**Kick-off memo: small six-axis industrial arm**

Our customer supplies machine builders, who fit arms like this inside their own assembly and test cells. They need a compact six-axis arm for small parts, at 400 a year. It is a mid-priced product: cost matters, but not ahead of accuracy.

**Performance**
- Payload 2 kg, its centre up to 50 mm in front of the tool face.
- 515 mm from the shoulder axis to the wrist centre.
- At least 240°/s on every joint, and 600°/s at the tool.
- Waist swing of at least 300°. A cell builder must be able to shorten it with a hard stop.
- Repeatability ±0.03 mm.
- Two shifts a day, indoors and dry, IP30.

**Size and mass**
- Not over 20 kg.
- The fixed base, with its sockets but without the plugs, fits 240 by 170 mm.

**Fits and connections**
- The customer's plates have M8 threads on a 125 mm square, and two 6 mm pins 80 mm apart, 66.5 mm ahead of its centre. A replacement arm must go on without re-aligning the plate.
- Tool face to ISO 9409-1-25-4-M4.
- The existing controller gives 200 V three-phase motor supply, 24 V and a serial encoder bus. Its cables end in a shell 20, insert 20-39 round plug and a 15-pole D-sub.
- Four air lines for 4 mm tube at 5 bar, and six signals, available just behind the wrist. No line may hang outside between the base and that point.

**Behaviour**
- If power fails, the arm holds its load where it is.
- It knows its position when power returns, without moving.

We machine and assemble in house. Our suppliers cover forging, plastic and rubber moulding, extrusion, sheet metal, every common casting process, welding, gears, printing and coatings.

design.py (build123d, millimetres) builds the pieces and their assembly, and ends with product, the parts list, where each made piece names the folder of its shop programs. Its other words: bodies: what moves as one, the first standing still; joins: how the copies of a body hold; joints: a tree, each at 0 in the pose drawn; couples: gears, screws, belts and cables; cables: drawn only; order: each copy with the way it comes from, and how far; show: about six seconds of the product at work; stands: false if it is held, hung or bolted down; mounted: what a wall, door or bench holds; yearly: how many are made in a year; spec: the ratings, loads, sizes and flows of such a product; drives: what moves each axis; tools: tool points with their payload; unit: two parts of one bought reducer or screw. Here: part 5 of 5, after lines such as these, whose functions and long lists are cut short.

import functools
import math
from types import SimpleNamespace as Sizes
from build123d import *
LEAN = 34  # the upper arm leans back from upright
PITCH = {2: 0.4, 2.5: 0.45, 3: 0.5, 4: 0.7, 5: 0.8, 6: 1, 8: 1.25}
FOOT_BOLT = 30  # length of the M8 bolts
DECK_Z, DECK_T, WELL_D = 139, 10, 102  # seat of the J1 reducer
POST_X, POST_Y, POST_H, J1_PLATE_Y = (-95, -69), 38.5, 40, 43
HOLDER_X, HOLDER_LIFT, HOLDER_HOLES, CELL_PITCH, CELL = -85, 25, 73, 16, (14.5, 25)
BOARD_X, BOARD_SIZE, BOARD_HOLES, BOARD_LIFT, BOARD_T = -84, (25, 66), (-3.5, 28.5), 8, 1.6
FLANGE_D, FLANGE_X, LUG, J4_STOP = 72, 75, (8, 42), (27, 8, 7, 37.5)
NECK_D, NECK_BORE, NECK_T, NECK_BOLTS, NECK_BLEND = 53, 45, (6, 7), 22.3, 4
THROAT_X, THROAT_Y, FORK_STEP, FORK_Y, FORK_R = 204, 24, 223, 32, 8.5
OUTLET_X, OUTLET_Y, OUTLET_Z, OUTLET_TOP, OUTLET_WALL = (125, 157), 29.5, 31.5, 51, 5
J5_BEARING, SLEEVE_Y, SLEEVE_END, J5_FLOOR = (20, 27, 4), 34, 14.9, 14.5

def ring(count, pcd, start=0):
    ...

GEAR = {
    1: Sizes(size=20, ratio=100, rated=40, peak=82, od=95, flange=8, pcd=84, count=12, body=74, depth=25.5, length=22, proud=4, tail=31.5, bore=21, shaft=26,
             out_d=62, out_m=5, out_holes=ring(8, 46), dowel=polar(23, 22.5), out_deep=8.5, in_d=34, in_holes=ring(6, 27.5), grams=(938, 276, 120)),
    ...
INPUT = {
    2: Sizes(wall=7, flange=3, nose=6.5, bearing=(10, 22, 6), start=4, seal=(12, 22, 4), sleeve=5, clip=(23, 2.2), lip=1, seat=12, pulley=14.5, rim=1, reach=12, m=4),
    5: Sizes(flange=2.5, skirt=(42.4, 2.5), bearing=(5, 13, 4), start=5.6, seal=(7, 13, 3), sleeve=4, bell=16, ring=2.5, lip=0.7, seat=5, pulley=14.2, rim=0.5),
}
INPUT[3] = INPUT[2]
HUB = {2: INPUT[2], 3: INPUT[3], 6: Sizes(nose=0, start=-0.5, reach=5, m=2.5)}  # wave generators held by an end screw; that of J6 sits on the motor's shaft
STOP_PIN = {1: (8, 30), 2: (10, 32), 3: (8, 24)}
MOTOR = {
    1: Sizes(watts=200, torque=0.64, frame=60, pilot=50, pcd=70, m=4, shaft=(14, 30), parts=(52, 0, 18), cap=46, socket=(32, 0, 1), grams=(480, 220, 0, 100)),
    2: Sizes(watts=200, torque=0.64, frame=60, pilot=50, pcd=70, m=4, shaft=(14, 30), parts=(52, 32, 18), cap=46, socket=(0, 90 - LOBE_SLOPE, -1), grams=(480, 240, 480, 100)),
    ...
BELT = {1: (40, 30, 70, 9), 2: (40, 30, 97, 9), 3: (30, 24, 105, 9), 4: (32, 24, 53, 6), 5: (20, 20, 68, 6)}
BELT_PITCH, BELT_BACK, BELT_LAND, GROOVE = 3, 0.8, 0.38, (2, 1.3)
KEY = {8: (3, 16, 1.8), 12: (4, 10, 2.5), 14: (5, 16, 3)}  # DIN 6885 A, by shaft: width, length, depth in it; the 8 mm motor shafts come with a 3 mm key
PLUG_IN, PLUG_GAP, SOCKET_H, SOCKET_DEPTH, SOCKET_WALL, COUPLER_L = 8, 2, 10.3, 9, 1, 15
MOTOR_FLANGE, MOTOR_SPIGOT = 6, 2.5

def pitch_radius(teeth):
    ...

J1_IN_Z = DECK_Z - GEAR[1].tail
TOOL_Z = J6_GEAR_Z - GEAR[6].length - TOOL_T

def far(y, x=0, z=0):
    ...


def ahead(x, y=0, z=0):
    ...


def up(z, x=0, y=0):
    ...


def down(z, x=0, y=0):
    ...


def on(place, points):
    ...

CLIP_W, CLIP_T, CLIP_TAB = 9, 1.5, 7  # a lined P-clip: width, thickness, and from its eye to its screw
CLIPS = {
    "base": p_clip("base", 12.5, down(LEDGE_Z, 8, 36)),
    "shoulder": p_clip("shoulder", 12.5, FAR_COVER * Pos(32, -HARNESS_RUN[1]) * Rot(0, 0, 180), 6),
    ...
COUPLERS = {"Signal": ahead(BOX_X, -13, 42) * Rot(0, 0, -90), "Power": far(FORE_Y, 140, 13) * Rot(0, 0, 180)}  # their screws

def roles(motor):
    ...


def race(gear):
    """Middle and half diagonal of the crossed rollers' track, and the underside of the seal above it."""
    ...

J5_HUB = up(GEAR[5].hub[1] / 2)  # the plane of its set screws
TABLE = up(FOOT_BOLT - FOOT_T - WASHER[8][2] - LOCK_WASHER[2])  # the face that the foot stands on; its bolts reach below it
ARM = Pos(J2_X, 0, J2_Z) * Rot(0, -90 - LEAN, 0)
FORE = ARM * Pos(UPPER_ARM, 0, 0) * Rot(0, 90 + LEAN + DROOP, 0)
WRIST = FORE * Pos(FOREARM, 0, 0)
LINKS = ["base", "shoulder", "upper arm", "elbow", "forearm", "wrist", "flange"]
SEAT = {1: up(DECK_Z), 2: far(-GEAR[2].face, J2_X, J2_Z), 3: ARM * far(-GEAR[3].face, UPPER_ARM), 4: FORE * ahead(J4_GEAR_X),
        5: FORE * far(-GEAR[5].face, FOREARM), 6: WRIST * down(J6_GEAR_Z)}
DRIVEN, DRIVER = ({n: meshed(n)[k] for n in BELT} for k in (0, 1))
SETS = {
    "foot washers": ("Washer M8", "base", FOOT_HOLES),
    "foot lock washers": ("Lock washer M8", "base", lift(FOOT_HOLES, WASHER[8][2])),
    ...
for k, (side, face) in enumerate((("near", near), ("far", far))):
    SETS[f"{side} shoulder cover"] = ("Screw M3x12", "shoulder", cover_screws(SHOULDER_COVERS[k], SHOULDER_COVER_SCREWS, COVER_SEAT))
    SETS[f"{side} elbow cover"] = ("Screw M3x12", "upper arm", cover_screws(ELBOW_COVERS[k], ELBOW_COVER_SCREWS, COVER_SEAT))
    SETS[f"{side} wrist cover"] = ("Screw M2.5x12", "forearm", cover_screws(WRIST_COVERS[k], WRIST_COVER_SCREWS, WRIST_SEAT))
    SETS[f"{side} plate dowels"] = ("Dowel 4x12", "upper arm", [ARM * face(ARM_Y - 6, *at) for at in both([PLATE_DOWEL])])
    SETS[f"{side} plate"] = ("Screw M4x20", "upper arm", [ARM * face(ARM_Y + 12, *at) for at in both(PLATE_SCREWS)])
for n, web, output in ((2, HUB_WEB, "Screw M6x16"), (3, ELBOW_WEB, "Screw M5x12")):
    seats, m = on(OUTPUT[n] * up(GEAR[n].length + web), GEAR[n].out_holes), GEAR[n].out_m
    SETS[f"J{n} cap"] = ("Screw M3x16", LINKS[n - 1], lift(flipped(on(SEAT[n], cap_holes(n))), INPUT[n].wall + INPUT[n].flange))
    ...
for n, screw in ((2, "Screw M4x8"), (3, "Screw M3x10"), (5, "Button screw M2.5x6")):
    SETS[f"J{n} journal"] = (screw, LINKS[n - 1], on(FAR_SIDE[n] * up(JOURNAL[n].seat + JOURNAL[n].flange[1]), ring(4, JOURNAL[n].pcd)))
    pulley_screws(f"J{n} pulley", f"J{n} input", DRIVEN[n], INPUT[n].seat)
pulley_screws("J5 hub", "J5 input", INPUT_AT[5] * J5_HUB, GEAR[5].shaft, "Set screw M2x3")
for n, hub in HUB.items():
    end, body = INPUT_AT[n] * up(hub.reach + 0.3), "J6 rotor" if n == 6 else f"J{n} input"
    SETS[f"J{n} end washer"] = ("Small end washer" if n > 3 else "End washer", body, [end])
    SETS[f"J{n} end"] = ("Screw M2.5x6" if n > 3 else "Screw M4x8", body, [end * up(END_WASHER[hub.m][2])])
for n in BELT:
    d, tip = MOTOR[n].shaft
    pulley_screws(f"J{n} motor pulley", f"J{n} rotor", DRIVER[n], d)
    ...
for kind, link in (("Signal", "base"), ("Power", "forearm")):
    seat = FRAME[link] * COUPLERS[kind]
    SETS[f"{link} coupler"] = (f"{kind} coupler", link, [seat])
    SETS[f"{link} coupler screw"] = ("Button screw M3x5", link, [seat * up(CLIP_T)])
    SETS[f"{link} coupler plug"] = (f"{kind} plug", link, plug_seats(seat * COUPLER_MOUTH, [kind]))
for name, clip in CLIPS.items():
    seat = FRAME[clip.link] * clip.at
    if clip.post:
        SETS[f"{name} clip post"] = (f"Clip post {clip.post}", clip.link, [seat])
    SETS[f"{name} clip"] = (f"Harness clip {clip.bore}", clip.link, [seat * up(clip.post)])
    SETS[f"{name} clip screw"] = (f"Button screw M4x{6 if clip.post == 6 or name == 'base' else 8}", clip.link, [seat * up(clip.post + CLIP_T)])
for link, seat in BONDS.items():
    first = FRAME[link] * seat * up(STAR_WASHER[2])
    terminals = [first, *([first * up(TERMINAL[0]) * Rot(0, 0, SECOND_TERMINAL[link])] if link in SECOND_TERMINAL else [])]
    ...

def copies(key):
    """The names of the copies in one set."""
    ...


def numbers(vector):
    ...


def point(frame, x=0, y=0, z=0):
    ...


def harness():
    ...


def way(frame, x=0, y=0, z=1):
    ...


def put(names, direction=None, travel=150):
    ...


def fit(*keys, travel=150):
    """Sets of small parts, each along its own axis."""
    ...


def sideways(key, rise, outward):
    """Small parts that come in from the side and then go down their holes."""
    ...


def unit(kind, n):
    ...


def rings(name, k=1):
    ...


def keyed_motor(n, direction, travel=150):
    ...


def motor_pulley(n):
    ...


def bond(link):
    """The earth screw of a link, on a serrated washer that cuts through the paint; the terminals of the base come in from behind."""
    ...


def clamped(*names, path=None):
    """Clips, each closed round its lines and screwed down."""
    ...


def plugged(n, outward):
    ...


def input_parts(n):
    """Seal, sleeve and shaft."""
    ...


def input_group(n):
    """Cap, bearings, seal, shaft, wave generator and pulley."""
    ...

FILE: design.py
def link_group(n, link, *more):
    """A link with the reducer on one side of it and a ball bearing in the other."""
    return {"group": f"J{n} link", "steps": [put(link), put(unit("gear", n), NEAR), *fit(f"J{n} output washers", f"J{n} output"), put(rings(f"J{n} far bearing"), FAR),
                                             put(f"J{n} O-ring-1", NEAR), *more]}


def wound(n):
    return {"put": [f"J{n} belt-1"], "in_place": "wound"}


UP, DOWN, NEAR, FAR, REAR = (0, 0, 1), (0, 0, -1), (0, -1, 0), (0, 1, 0), (-1, 0, 0)
ALONG, FORWARD, BACK, ABOVE, BELOW = way(ARM, 1, 0, 0), way(FORE, 1, 0, 0), way(FORE, -1, 0, 0), way(FORE), way(FORE, z=-1)
# Screws on reducers, pulleys, shafts and motors go in with medium thread locker; those on reducers are class 12.9, tightened to:
# M2 0.6 N m, M2.5 1.2, M3 2.3, M4 5.3, M5 9, M6 13. The faces of the J5 and J6 reducers are sealed with liquid gasket; the J5 flexspline is bedded in retaining compound
ORDER = [
    put("Base-1"),
    {"group": "J1 reducer", "steps": [put(unit("gear", 1)), put("J1 pulley-1", DOWN), *fit("J1 pulley")]},
    put("@J1 reducer", UP), *fit("J1 gear"),
    {"group": "J1 drive", "steps": [put("J1 motor plate-1"), *keyed_motor(1, DOWN), *fit("J1 motor"), *motor_pulley(1), *fit("board posts"), put("Battery board-1", UP), *fit("board")]},
    put("@J1 drive", REAR), wound(1), *fit("post washers", "posts", "J1 stop pin", "J1 dowel"),
    put("Waist ring-1", UP), *fit("J1 output"), put("J1 guard tube-1", UP), *fit("J1 tube", "ring dowel"),
    {"group": "shoulder", "steps": [put("Shoulder-1"), *fit("J1 buffers"), put("J1 stop dog-1", DOWN), put("J2 stop-1", (1, 0, 0)), *fit("J2 stop")]},
    put("@shoulder", UP), *fit("shoulder", "plugs"), put("Shoulder guard-1", FAR, 200), *fit("guard"),
    {"group": "J2 drive", "steps": [put("J2 motor plate-1"), *keyed_motor(2, FAR), *fit("J2 motor"), *motor_pulley(2)]},
    put("@J2 drive", FAR, 200), *fit("J2 plate washers", "J2 plate"),
    link_group(2, "Arm hub-1", *fit("J2 buffers")), put("@J2 link", FAR), *fit("J2 gear"), input_group(2), put("@J2 input", NEAR), *fit("J2 cap"), wound(2),
    *fit("cheek dowels"), put("Shoulder cheek-1", FAR), *fit("shoulder cheek", "J2 stop pin"), put("J2 journal-1", FAR), *fit("J2 journal"),
    *fit("arm dowels"), put("Upper arm-1", ALONG),
    *sideways("arm washers", 2, lambda place: Vector(0, math.copysign(1, place.position.Y), 0)), *sideways("arm", 20.3, lambda place: Vector(0, math.copysign(1, place.position.Y), 0)),
    *fit("near plate dowels", "far plate dowels"), put("Drive cheek-1", NEAR), *fit("near plate"),
    *keyed_motor(3, FAR, 200), *fit("J3 motor washers", "J3 motor"), *motor_pulley(3),
    {"group": "J4 drive", "steps": [put(unit("motor", 4)), *fit("J4 motor key"), *motor_pulley(4), put("J4 motor bracket-1", FORWARD), *fit("J4 motor")]},
    {"group": "J4 module", "steps": [put("J4 carrier-1"), put(unit("gear", 4), FORWARD), *fit("J4 gear"), put("J4 pulley-1", BACK), *fit("J4 pulley"),
                                     put("@J4 drive", BACK), *fit("J4 bracket"), wound(4), put("J4 stop-1", FORWARD), *fit("J4 stop")]},
    # The loom is laid round its corner and clamped while the elbow lies open on the bench. Its head goes straight through the J4 module, the neck and the forearm as they are put on
    link_group(3, "Elbow housing-1", *bond("elbow"), *clamped("elbow pair", "elbow"),
               *fit("J3 stop pin", "carrier dowels"), put("@J4 module", FORWARD), *fit("carrier", "elbow top"),
               put("J4 flange-1", FORWARD), *fit("J4 output", "lug"), put("J4 guard tube-1", FORWARD), *fit("J4 tube"), put("Neck-1", FORWARD),
               *sideways("neck", 14.3, lambda place: (place.position - point(FORE, FLANGE_X + NECK_T[0])).normalized()),
               put("Forearm-1", FORWARD), *sideways("forearm", 16.3, lambda place: Vector(0, math.copysign(1, place.position.Y), 0))),
    put("@J3 link", FAR), *fit("J3 gear"), input_group(3), put("@J3 input", NEAR), *fit("J3 cap"), wound(3),
    {"group": "cable cheek", "steps": [put("Cable cheek-1"), *fit("J3 buffers")]}, put("@cable cheek", FAR), *fit("far plate"), put("J3 journal-1", FAR), *fit("J3 journal"),
    {"group": "J5 sleeve", "steps": [put("J5 bearing sleeve-1"), put(rings("J5 near bearing"), FAR)]},
    {"group": "J5 link", "steps": [put("Wrist housing-1"), put("@J5 sleeve", NEAR), put(rings("J5 far bearing"), FAR), put("J5 shim-1", FAR)]},
    # The wrist slides into the fork and over into its seat; only screws hold it, so it comes out the same way
    {"put": ["@J5 link"], "path": [[0, SLEEVE_Y - FORK_Y + 0.25, 0], way(FORE, 100, 0, 0)]}, put("J5 journal-1", FAR), *fit("J5 journal", "J5 stop"),
    put("J5 flexspline-1", NEAR), put("J5 clamp ring-1", NEAR), *fit("J5 output"), put("J5 input shim-1", NEAR), put("J5 circular spline-1", NEAR),
    {"group": "J5 shaft", "steps": [put("J5 input shaft-1"), put(rings("Bearing 695", 2), FAR), put("J5 wave generator-1", NEAR), *fit("J5 hub first", "J5 hub second")]},
    input_group(5), put("@J5 input", NEAR), *fit("J5 cap"), *clamped("forearm", path=[[0, 10, 0], way(FORE, 20, 0, 0), [0, 100, 0]]),
    put(unit("motor", 5), FAR), *fit("J5 motor washers", "J5 motor"), *motor_pulley(5), wound(5),
    put(unit("motor", 6), ABOVE), *fit("J6 motor"), {"put": ["Cable tie-1"], "in_place": "wound"}, put("Cable bush-1", FAR),
    put("J6 wave generator-1", BELOW), *fit("J6 end washer", "J6 end"), put(unit("gear", 6), BELOW), *fit("J6 gear"), put("Tool flange-1", BELOW), *fit("J6 output"),
    # The loom's tail is let down the arm and the waist, taken through the open bottom and latched into the round socket. It is clamped with every joint at mid travel.
    # A new J1 belt is slipped over that end, once the socket is off the panel and the air and tool lines are unplugged; for a new J4 belt the head is unplugged
    # in the forearm. Then each axis is zeroed: J2, J3 and J5 by a pin, J1, J4 and J6 by a jig
    *[step for link in ("base", "shoulder", "upper arm", "forearm") for step in bond(link)],
    *plugged(1, REAR), *plugged(2, FAR), *plugged(3, FAR), *plugged(4, BACK), *plugged(5, FAR),
    *fit("forearm coupler", "forearm coupler screw"), *sideways("forearm coupler plug", PLUG_IN + 1, lambda _: Vector(FAR)),
    *clamped("base", "shoulder", "shoulder pair", "upper arm", "upper arm pair", "forearm pair"),
    {"group": "panel", "steps": [put("Connector panel-1"), put("Robot socket-1", (1, 0, 0)), put("D-sub socket-1", REAR),
                                 *fit("robot socket", "D-sub", "earth", "earth washer", "earth terminal", "earth nut", "base coupler", "base coupler screw",
                                      "panel fittings", "inner fittings"), *sideways("base coupler plug", PLUG_IN + 1, lambda _: Vector(1, 0, 0))]},
    put("@panel", REAR), *fit("panel", "holder washers", "holder posts"), put("Cell holder-1", UP), *fit("holder"), put(copies("cells"), UP),
    {"put": ["Box lid-1"], "path": [[0, 0, 25], [-150, 0, 0]]}, *fit("box lid"),
    put("Bottom plate-1", DOWN), *fit("bottom plate"),
    *[step for key in ("foot washers", "foot lock washers", "foot") for step in sideways(key, FOOT_BOLT + 1, lambda place: Vector(0, math.copysign(1, place.position.Y), 0))],
    {"group": "outlet", "steps": [put("Outlet plate-1"), put("Signal socket-1", BACK), put("Socket nut-1", FORWARD), *fit("outlet fittings", "inner elbows"),
                                  put("Outlet block-1", BACK), *fit("outlet plate")]},
    put("@outlet", ABOVE), *fit("outlet"),
    put("Wrist cap-1", ABOVE), put("Elbow cap-1", BACK), put("Shoulder lid-1", REAR), *fit("wrist cap", "elbow cap", "shoulder lid"),
    *[step for k, side, direction in ((1, "near", NEAR), (2, "far", FAR)) for name in ("Shoulder", "Elbow", "Wrist")
      for step in (put(f"{name} cover-{k}", direction), *fit(f"{side} {name.lower()} cover"))],
]


# ---------------------------------------------------------------- bill of materials
def made(name, material, finish):
    return {name: {"folder": name.lower().replace(" ", "_"), "material": material, "finish": finish}}


def bought(name, material, finish, grams, *threads):
    return {"bought": name, "material": material, "finish": finish, "grams": grams, **({"threads": list(threads)} if threads else {})}


def thread(place, m, start, end, male=False, pitch=None):
    return {"male": male, "d": m, "pitch": pitch or PITCH[m], "from": numbers(point(place, z=start)), "to": numbers(point(place, z=end))}


def tapped(places, m, depth):
    return [thread(place, m, 0, -depth) for place in places]


HERE = Location()
WHITE, BLUE, BLACK = "#f2f2f0 paint", "#8fb2e0 plastic", "blackened steel"
CAST, BILLET, SHEET = "aluminium A356", "aluminium 6061-T6", "aluminium 5052-H32"
PIECES = {}
for material, finish, names in (
    (CAST, WHITE, ("Base", "Shoulder", "Arm hub", "Upper arm", "Elbow housing", "Forearm")),
    (BILLET, WHITE, ("Shoulder cheek", "Drive cheek", "Cable cheek", "J4 carrier", "J4 flange", "Neck", "Outlet block", "Outlet plate", "Wrist housing")),
    (BILLET, "aluminium", ("Waist ring", "J1 pulley", "J4 pulley", "J2 input cap", "J3 input cap", "J5 input cap", "J2 journal", "J3 journal", "J5 journal", "J4 motor bracket",
                           "J5 bearing sleeve")),
    (SHEET, WHITE, ("Bottom plate",)),
    ("mild steel S235", WHITE, ("Connector panel",)),
    ("mild steel S235", "zinc steel", ("J1 motor plate", "J2 motor plate")),
    ("steel C45", "bright steel", ("Input shaft", "J5 input shaft", "J5 clamp ring")),
    ("steel C45", "zinc steel", ("Tool flange",)),
    ("alloy steel 42CrMo4", BLACK, ("J1 stop dog",)),
    ("acetal (POM)", "white plastic", ("J1 guard tube", "J4 guard tube")),
    ("TPU", "white plastic", ("J2 stop", "J1 buffer", "J2 buffer", "J3 buffer")),
    ("aluminium 7075-T6", "#39456b paint", ("J4 stop",)),
    ("ABS", BLUE, ("Shoulder cover", "Elbow cover", "Wrist cover")),
    ("ABS", "#f2f2f0 plastic", ("Box lid", "Shoulder lid", "Elbow cap", "Wrist cap")),
    ("FR4", "green plastic", ("Battery board",)),
    ("mild steel S235", WHITE, ("Shoulder guard",)),
):
    for name in names:
        PIECES.update(made(name, material, finish))

for n, motor in MOTOR.items():
    name = (f"AC servo motor {motor.watts} W 200 V, {motor.torque} N m, 3000 rpm (6000 at most), {motor.frame} mm frame, absolute encoder for a shared bus"
            + (", 24 V holding brake" if motor.parts[1] else "") + (", short shaft with oil seal, flying leads" if n == 6 else ""))
    stator, rotor, brake, encoder = motor.grams
    PIECES[f"J{n} motor stator"] = bought(name, "aluminium, electrical steel and copper", "black paint", stator,
                                          *([] if motor.frame == 60 else tapped(on(up(0), ring(4, motor.pcd, 45)), motor.m, MOTOR_FLANGE)))
    PIECES[f"J{n} motor rotor"] = bought(name, "steel", "bright steel", rotor, *(tapped([up(motor.shaft[1])], HUB[6].m, 6) if n == 6 else []))
    PIECES[f"J{n} motor encoder"] = bought(name, "PBT", "red plastic", encoder)
    if brake:
        PIECES[f"J{n} motor brake"] = bought(name, "steel and copper", "grey steel", brake)

for n, gear in GEAR.items():
    housing, output, generator = gear.grams
    if n == 1:
        name = "strain wave reducer, hollow size 20 with raised output pilot and dowel hole, 100 to 1, 40 N m, bore 21"
        PIECES["J1 gear housing"] = bought(name, "alloy steel", "grey steel", housing)
        PIECES["J1 gear output"] = bought(name, "bearing steel", "bright steel", output, *tapped(on(up(gear.length), gear.out_holes), gear.out_m, gear.out_deep))
        PIECES["J1 gear input"] = bought(name, "alloy steel", "bright steel", generator, *tapped(on(down(J1_IN_Z - DECK_Z), gear.in_holes), 3, 4.5))
        continue
    if n == 5:
        name = "strain wave reducer, size 11 cup set 22.2 long with its hub turned inward, 100 to 1, 5 N m"
        PIECES["J5 circular spline"] = bought(name, "alloy steel", "grey steel", housing)
        PIECES["J5 flexspline"] = bought(name, "alloy steel", "bright steel", output)
        PIECES["J5 wave generator"] = bought(name, "alloy steel", "bright steel", generator, *[thread(J5_HUB * way_in, 2, gear.hub[0] / 2, gear.shaft / 2) for way_in in (ahead(0), far(0))])
        continue
    name = f"strain wave reducer with crossed roller bearing, size {gear.size}{' flat' * (n in (3, 4))}{' hollow, sealed' * (n == 4)}, {gear.ratio} to 1, {gear.rated} N m"
    if n == 4:
        PIECES["J4 shaft seal"] = bought(name, "rubber FKM", "#5a3a2a plastic", 2)
        PIECES.update({f"J4 {end} bearing {part} ring": bought(name, "bearing steel", "ground steel", grams) for end, grams in (("rear", 11), ("front", 3.5)) for part in ("inner", "outer")})
    PIECES[f"J{n} gear housing"] = bought(name, "alloy steel", BLACK, housing, *([] if n == 6 else tapped(on(down(0), gear.holes), gear.m, gear.deep)))
    PIECES[f"J{n} gear output"] = bought(name, "alloy steel", BLACK if n == 6 else "bright steel", output, *tapped(on(up(gear.length), gear.out_holes), gear.out_m, gear.out_deep))
    PIECES[f"J{n} gear rollers"] = bought(name, "bearing steel", "ground steel", round(0.08 * race(gear)[0] * race(gear)[2] ** 2, 1))
    PIECES[f"J{n} gear seal"] = bought(name, "rubber NBR", "black rubber", 0.5)
    PIECES[f"J{n} wave generator"] = bought(name, "alloy steel", "bright steel", generator)

PULLEYS = {**{f"J{n} motor pulley": (BELT[n][1], BELT[n][3], MOTOR[n].shaft[0]) for n in BELT}, **{f"J{n} pulley": (BELT[n][0], BELT[n][3], INPUT[n].seat) for n in INPUT}}
for piece, (teeth, width, eye) in PULLEYS.items():
    grams = round(0.0027 * math.pi * (pitch_radius(teeth) ** 2 - eye**2 / 4) * (width + 2), 1)
    name = f"{'flanged' if 'motor' in piece else 'plain'} timing pulley HTD 3M without hub, {teeth} teeth, {width} mm belt, bore {eye}{' with keyway' * (eye in KEY)}"
    PIECES[piece] = bought(name, "aluminium", "aluminium", grams, *[thread(way_in, 3, pitch_radius(teeth) - BELT_LAND, eye / 2) for way_in in (ahead(0), far(0))])
for n, (_, _, teeth, width) in BELT.items():
    name = f"timing belt round-tooth 3 mm, {width} wide, endless, {teeth * BELT_PITCH} long, {teeth} teeth"
    PIECES[f"J{n} belt"] = {**bought(name, "rubber", "black rubber", round(0.0065 * teeth * width, 1)), "flexible": True}

for part, share in (("inner ring", 0.35), ("outer ring", 0.65)):
    PIECES[f"Bearing 6900 {part}"] = {"bought": "BEARING 6900"}  # with seals, 2RS
    PIECES[f"Bearing 695 {part}"] = {"bought": "BEARING 695"}
    PIECES[f"J5 far bearing {part}"] = {"bought": "BEARING 6803"}
    PIECES[f"J5 near bearing {part}"] = bought("sealed ball bearing 6704, 20 x 27 x 4", "bearing steel", "ground steel", 6 * share)
    PIECES[f"J3 far bearing {part}"] = bought("sealed ball bearing 6806, 30 x 42 x 7", "bearing steel", "ground steel", 26 * share)
    PIECES[f"J2 far bearing {part}"] = bought("sealed ball bearing 6808, 40 x 52 x 7", "bearing steel", "ground steel", 33 * share)

STANDARD = {"Screw": "ISO4762", "Button screw": "ISO7380", "Set screw": "ISO4026", "Washer": "ISO7089", "Dowel": "ISO2338", "Nut": "ISO4032"}
for piece, _, _ in SETS.values():
    kind, size = piece.rsplit(" ", 1)
    if kind in STANDARD:
        plated = kind not in ("Screw", "Set screw") or size in ("M2.5x30", "M4x20", "M5x16", "M6x20")
        PIECES[piece] = {"bought": f"{STANDARD[kind]} {size}", "finish": "zinc steel" if plated else BLACK}
for wide, length, _ in KEY.values():
    PIECES[f"Key {wide}x{length}"] = bought(f"parallel key DIN6885 A {wide} x {wide} x {length}, steel C45", "steel", "bright steel", round(0.0072 * wide * wide * length, 1))
for n, (d, length) in STOP_PIN.items():
    PIECES[f"J{n} stop pin"] = bought(f"hardened dowel pin {d} m6 x {length}, steel, ISO 8734", "steel", "ground steel", round(0.0061 * d * d * length, 1))
for clip in CLIPS.values():
    PIECES[f"Harness clip {clip.bore}"] = bought(f"rubber-lined steel P-clip DIN 3016, {clip.bore} mm, {CLIP_W} wide, M4", "steel", "black rubber", round(1 + 0.2 * clip.bore, 1))
    if clip.post:
        PIECES[f"Clip post {clip.post}"] = bought(f"male-female hexagon standoff M4 x {clip.post} + 6, 7 across flats, steel", "steel", "zinc steel", round(0.3 * clip.post, 1),
                                                  thread(HERE, 4, 0, -6, True), thread(HERE, 4, clip.post, max(1, clip.post - 8)))
for kind, duty, grams in (("Power", "4 poles, 3 mm pitch, 600 V 5 A", 1.2), ("Brake", "2 poles, 2 mm pitch, 125 V 2 A", 0.4), ("Signal", "6 poles, 2 mm pitch, 125 V 2 A", 0.7)):
    PIECES[f"{kind} plug"] = bought(f"keyed crimp plug with latch, {duty}", "PA66", "white plastic", grams)
    if kind in COUPLERS:
        PIECES[f"{kind} coupler"] = bought(f"keyed in-line crimp socket with screw lug, {duty}", "PA66", "black plastic", 2 * grams)
PIECES.update({
    "Foot bolt": {"bought": f"ISO4762 M8x{FOOT_BOLT}", "finish": "zinc steel"},
    "Lock washer M8": bought("spring lock washer M8, DIN 127 B, 8.1 x 14.8 x 2", "spring steel", BLACK, 1.6),
    "End washer": bought("large washer ISO 7093 M4, 4.3 x 12 x 1", "steel", "zinc steel", 0.8),
    "Small end washer": bought("large washer DIN 9021 M2.5, 2.7 x 8 x 0.8", "steel", "zinc steel", 0.3),
    "Shaft seal": bought("rotary shaft seal 12 x 22 x 4, FKM", "rubber FKM", "#5a3a2a plastic", 2),
    "J5 shaft seal": bought("rotary shaft seal 7 x 13 x 3, FKM", "rubber FKM", "#5a3a2a plastic", 0.8),
    "Seal sleeve": bought("hardened and ground spacer sleeve 10 x 12 x 5", "bearing steel", "ground steel", 1.4),
    "J5 seal sleeve": bought("hardened and ground spacer sleeve 5 x 7 x 4", "bearing steel", "ground steel", 0.7),
    "J5 spacer": bought("spacer ring 5 x 7 x 1.2", "steel", "bright steel", 0.2),
    "J5 shim": bought("shim ring 17 x 19 x 0.3, chosen for 0.02 of end play", "spring steel", "bright steel", 0.1),

    "J5 input shim": bought("shim ring 5.3 x 7 x 0.3, chosen from 0.05 to 0.55 for 0.05 to 0.1 of end play", "spring steel", "bright steel", 0.05),
    "Jack post": bought("D-sub jack post, 4-40 UNC socket, stud M3 x 5, 4.75 across flats", "brass", "nickel", 0.9, thread(HERE, 3, 0, -5, True)),
    "Circlip": {**bought("bore circlip with inverted lugs JV 22 x 1, groove 23 x 1.1", "spring steel", BLACK, 0.8), "flexible": True},
    **{f"J{n} O-ring": {"bought": f"ORING {GEAR[n].o_ring}x1"} for n in (2, 3)},
    **{f"J{n} cap O-ring": {"bought": f"ORING {GEAR[n].pilot}x1"} for n in (2, 3)},
    "Star washer M4": bought("serrated lock washer M4, DIN 6798 A, 4.3 x 8 x 0.5", "spring steel", "zinc steel", 0.2),
    "Ring terminal": bought("crimp ring terminal M4 for 1 mm2, protective earth", "copper", "bright steel", 0.6),
    "Holder post": bought("male-female hexagon standoff M3 x 25 + 4, 5.5 across flats, brass", "brass", "brass", 5, thread(HERE, 3, 0, -4, True), thread(HERE, 3, HOLDER_LIFT, HOLDER_LIFT - 6)),
    "Lid post": bought("male-female hexagon standoff M4 x 40 + 12, 7 across flats, steel", "steel", "zinc steel", 14, thread(HERE, 4, 0, -12, True), thread(HERE, 4, POST_H, POST_H - 8)),
    "Board post": bought("male-female hexagon standoff M3 x 8 + 4, 5.5 across flats, brass", "brass", "brass", 1.6, thread(HERE, 3, 0, -4, True), thread(HERE, 3, BOARD_LIFT, BOARD_LIFT - 6)),
    "Panel fitting": bought("bulkhead push-in air fitting M5, tube 4 mm, 10 bar", "brass", "nickel", 3, thread(HERE, 5, 0, -7, True)),
    "Inner fitting": bought("push-in air fitting, female M5 with seal, tube 3 mm, 10 bar", "brass", "nickel", 3, thread(HERE, 5, 0, 4.5)),
    "Outlet fitting": bought("bulkhead push-in air fitting M5, long thread, tube 4 mm, 10 bar", "brass", "brass", 4, thread(HERE, 5, 0, -9, True)),
    "Inner elbow": bought("push-in air elbow, female M5 with seal, tube 3 mm, 10 bar", "brass", "nickel", 4, thread(HERE, 5, 0, 4.5)),
    "Signal socket": bought("miniature keyed panel socket M6, 6 pins, 30 V 1 A", "PBT", "black plastic", 2, thread(HERE, 6, -OUTLET_WALL, 4, True, 0.5)),
    "Socket nut": bought("knurled ring nut M6 x 0.5, 8 x 4", "brass", "black plastic", 0.7, thread(HERE, 6, 0, 4, pitch=0.5)),
    "Robot socket": bought("keyed bayonet panel receptacle with pins, shell 20, insert 20-39, 600 V: 37 size 20 (7.5 A) for motors and brakes, 2 leading size 16 (AWG 16) for earth", "zinc", "nickel", 45),
    "D-sub socket": bought("D-sub panel socket, 15 pins, 30 V 1 A: encoder bus and tool signals", "steel", "nickel", 8),
    "Cell holder": bought("battery holder 4 x 1/2 AA, a plus lead for each cell and one common minus, 3.6 V", "PP", "black plastic", 14),
    "Backup cell": bought("lithium primary cell ER14250, 3.6 V 1200 mAh", "steel", "purple plastic", 9),
    "Cable tie": {**bought("nylon cable tie 2.5 x 100", "PA66", "black plastic", 0.3), "flexible": True},
    "Cable bush": bought("slit rubber cable sleeve with collar and lip, hole 14, bore 12", "rubber EPDM", "black rubber", 0.5),
    "Access plug": bought("push-in rubber blanking plug for an 11 mm hole, flush", "rubber EPDM", "#f2f2f0 plastic", 0.3),
})


def ones(*names):
    return [f"{name}-1" for name in names]


BODIES = {
    "base": ones("Base", "J1 gear housing"),
    "shoulder": [*ones("Waist ring", "J1 gear output", "J1 guard tube", "Shoulder", "Shoulder cheek", "Shoulder lid", "J2 motor plate", "J2 stop", "J2 O-ring", "J2 cap O-ring", "J1 stop dog"),
                 "Shoulder guard-1", "Shoulder cover-1", "Shoulder cover-2", "Bearing 6900 outer ring-1", "Bearing 6900 outer ring-2", "Circlip-1"],
    "upper arm": [*ones("Arm hub", "Upper arm", "Drive cheek", "Cable cheek", "J3 O-ring", "J3 cap O-ring"), "Elbow cover-1", "Elbow cover-2",
                  "Bearing 6900 outer ring-3", "Bearing 6900 outer ring-4", "Circlip-2"],
    "elbow": ones("Elbow housing", "Elbow cap", "J4 carrier", "J4 motor bracket", "J4 stop", "J4 rear bearing outer ring", "J4 shaft seal"),
    "forearm": [*ones("J4 flange", "J4 guard tube", "J4 front bearing outer ring", "Neck", "Forearm", "Outlet block", "Outlet plate", "Signal socket", "Socket nut", "Cable bush", "J5 circular spline",
                      "J5 bearing sleeve", "J5 near bearing outer ring", "J5 shim", "Bearing 695 outer ring"), "J4 shaft seal-2", "Wrist cover-1", "Wrist cover-2"],
    "wrist": [*ones("Wrist housing", "Wrist cap", "J5 flexspline", "J5 clamp ring", "J5 input shim", "J5 near bearing inner ring", "Cable tie"), "Bearing 695 inner ring-2"],
    "flange": ones("Tool flange"),
    "J1 input": ones("J1 gear input"),
    "J2 input": ["Bearing 6900 inner ring-1", "Bearing 6900 inner ring-2"],
    "J3 input": ["Bearing 6900 inner ring-3", "Bearing 6900 inner ring-4"],
    "J4 input": ones("J4 rear bearing inner ring", "J4 front bearing inner ring"),
    "J5 input": ["Bearing 695 inner ring-1", "Bearing 695 outer ring-2", "J5 spacer-1"],
}
for n in MOTOR:
    fixed, moved, spun = BODIES[LINKS[n - 1]], BODIES[LINKS[n]], "J6 rotor" if n == 6 else f"J{n} input"
    fixed += [name for name in unit("motor", n) if "rotor" not in name]
    BODIES[f"J{n} rotor"] = ones(f"J{n} motor rotor")
    if n not in (1, 5):
        fixed += ones(f"J{n} gear housing", f"J{n} gear rollers", f"J{n} gear seal")
        moved += ones(f"J{n} gear output")
    if n > 1:
        BODIES[spun] += ones(f"J{n} wave generator")
    if n in BELT:
        fixed += ones(f"J{n} belt")
        BODIES[spun] += ones(f"J{n} pulley")
        BODIES[f"J{n} rotor"] += ones(f"J{n} motor pulley")
    if n in INPUT:
        fixed += ones(f"J{n} input cap", f"J{n} journal", f"J{n} far bearing inner ring") + input_parts(n)[:1]
        BODIES[spun] += input_parts(n)[1:]
        moved += ones(f"J{n} far bearing outer ring")
for key, (_, body, _) in SETS.items():
    BODIES[body] += copies(key)

# Name, range from the pose as drawn, degrees a second. The ranges are the controller's; J1 to J5 meet their stops 1 to 3 degrees further on,
# and J6 carries no cable. J2 goes its whole way only on a pedestal: the controller's work-space limits end it 135 degrees from upright
# over a table and 145 over the rear box (J1 beyond 115), and keep the folded wrist off the base
AXES = {1: ("waist", (-170, 170), 270), 2: ("shoulder", (LEAN - 55, LEAN + 160), 270), 3: ("elbow", (-203, 7), 288),
        4: ("forearm roll", (-165, 165), 337), 5: ("wrist bend", (-210, 30), 360), 6: ("tool roll", (-360, 360), 720)}
EFFICIENCY = 0.65


def hinge(name, fixed, moved, place, **more):
    return {"name": name, "type": "hinge", "on": fixed, "moves": moved, "at": numbers(point(TABLE * place)), "axis": way(place), **more}


def drive(n):
    total = GEAR[n].ratio * (BELT[n][0] / BELT[n][1] if n in BELT else 1)
    torque = MOTOR[n].torque * total * EFFICIENCY
    return {"joint": AXES[n][0], "by": ones(f"J{n} motor stator", f"J{n} motor rotor"), "rated": round(min(GEAR[n].rated, torque), 1),
            "peak": round(min(GEAR[n].peak, 3 * torque), 1), "speed": AXES[n][2], "brake": bool(MOTOR[n].parts[1])}


product = {
    "name": "Small six-axis industrial arm",
    "yearly": 400,
    "pieces": PIECES,
    "bodies": BODIES,
    "joins": [
        ["Cable tie-1", "J6 motor encoder-1", "tie"], ["Cable bush-1", "J5 journal-1", "press"],
        *[[plug, "Shoulder-1", "press"] for plug in copies("plugs")], *[[cell, "Cell holder-1", "snap"] for cell in copies("cells")],
        # The locating dowels are m6 in H7 holes and set with retaining compound. In the piece that goes over them, one round hole or a pilot centres and a slot clocks.
        # The dowels and their round holes are drawn at the nominal size
        *[[dowel, piece, "press"] for key, piece in (("ring dowel", "Waist ring-1"), ("cheek dowels", "Shoulder-1"), ("arm dowels", "Arm hub-1"), ("near plate dowels", "Upper arm-1"),
                                                     ("far plate dowels", "Upper arm-1"), ("carrier dowels", "Elbow housing-1"), ("J1 dowel", "J1 gear output-1"),
                                                     ("J1 stop pin", "Base-1"), ("J2 stop pin", "Shoulder cheek-1"), ("J3 stop pin", "Elbow housing-1")) for dowel in copies(key)],
        *[[pad, piece, "glue"] for n, piece in ((2, "Arm hub-1"), (3, "Cable cheek-1")) for pad in copies(f"J{n} buffers")],
        *[[input_parts(n)[0], f"J{n} input cap-1", "press"] for n in INPUT],
        ["J4 shaft seal-1", "J4 gear housing-1", "press"], ["J4 shaft seal-2", "J4 gear output-1", "press"],
        *[[copies(f"J{n} {role} plug")[0], f"J{n} motor {'stator' if MOTOR[n].socket[0] else 'encoder'}-1", "snap"] for n in BELT for role in roles(MOTOR[n])],
        *[[copies(f"{link} coupler plug")[0], copies(f"{link} coupler")[0], "snap"] for link in ("base", "forearm")],
    ],
    "joints": [*[hinge(name, LINKS[n - 1], LINKS[n], SEAT[n], range=list(span)) for n, (name, span, _) in AXES.items()],
               *[hinge(f"J{n} input", LINKS[n - 1], f"J{n} input", SEAT[n]) for n in BELT],
               *[hinge(f"J{n} rotor", LINKS[n - 1], f"J{n} rotor", DRIVER.get(n, SEAT[n])) for n in MOTOR]],
    "couples": [*[{"follows": f"J{n} input" if n in BELT else "J6 rotor", "drive": AXES[n][0], "ratio": -GEAR[n].ratio, "unit": True,
                   "between": ones(f"J{n} wave generator" if n > 1 else "J1 gear input", "J5 flexspline" if n == 5 else f"J{n} gear output")} for n in GEAR],
                *[{"follows": f"J{n} rotor", "drive": f"J{n} input", "between": ones(f"J{n} motor pulley", f"J{n} pulley"), "belt": f"J{n} belt-1"} for n in BELT]],
    "drives": [drive(n) for n in AXES],
    "tools": [{"on": "Tool flange-1", "at": numbers(point(TABLE * WRIST, z=TOOL_Z)), "payload_kg": 2}],
    # Supply, all from the controller's cabinet; its stop button drops the contactor of the drives and the brakes' 24 V:
    #   motors: 200 V three-phase from six servo drivers, J1 and J2 1.6 A (4.8 A peak), J3 0.9 A (2.7), J4 0.6 A (1.8), J5 and J6 0.5 A (1.5);
    #     each has its lead from the round socket: three phases and earth in thin-wall 600 V ETFE, AWG 22 on J1 and J2, AWG 24 on the others
    #   brakes: 24 V, J2 0.3 A, J3 0.25 A, J5 0.15 A, one output each, each by a pair of AWG 26 and a plug of its own
    #   encoders: 5 V, 0.1 A each, all six on one screened RS-485 bus of five cores (5 V, 0 V, memory, data pair) from the D-sub socket; it enters
    #     and leaves each encoder by two plugs
    #   encoder memory: 3.6 V, 0.3 mA from four cells, each behind its own diode, through a fuse and 100 ohms on the battery board;
    #     the pair joins the bus at the D-sub socket, and the cells are changed one at a time under the box lid
    #   earth: AWG 16 from the round socket to the panel and to the base, and on from screw to screw through shoulder, upper arm, elbow and
    #     forearm, each on a toothed washer; the wrist has the earth core of its motor
    #   tool: six 24 V, 1 A signal cores from the D-sub socket and four air lines at 5 bar from the panel, 3 mm tube between push-in fittings, all to the outlet plate
    #   contacts: 32 of the round socket's 39 (24 motor, 6 brake behind a row of empty ones, 2 earth), and 11 of the D-sub's 15 (5 bus and screen, 6 tool)
    # The lines are greased and lie loose, without a sleeve, between the clips of two links. Free length and twist from mid travel: J1 480 mm, 355 degrees a metre;
    # J2 280, 385; J3 300, 350; J4 460, 360, most of it taken as bending by the coil; J5 350, 345. The bundle is 13.1 across in the 17 of J1, and 10.6 in the 16 of J4
    "cables": harness(),
    "order": ORDER,
    "show": [
        {"move": {"waist": -50, "shoulder": 75, "elbow": -45, "wrist bend": -34}, "seconds": 1.2},
        {"move": {"shoulder": 100, "elbow": -48, "wrist bend": -56, "tool roll": 90}, "seconds": 0.7},
        {"move": {"shoulder": 55, "elbow": -45, "wrist bend": -14}, "seconds": 0.7},
        {"move": {"waist": 125, "forearm roll": 90, "wrist bend": -60, "tool roll": -180}, "seconds": 1.4},
        {"move": {"shoulder": 90, "elbow": -100, "forearm roll": -80, "wrist bend": -130}, "seconds": 1},
        {"move": {"waist": 0, "shoulder": 0, "elbow": 0, "forearm roll": 0, "wrist bend": 0, "tool roll": 0}, "seconds": 1.4},
    ],
    "stands": False,
    "mounted": ["Base-1", *copies("foot")],
    "spec": {"grams": 17000},
}
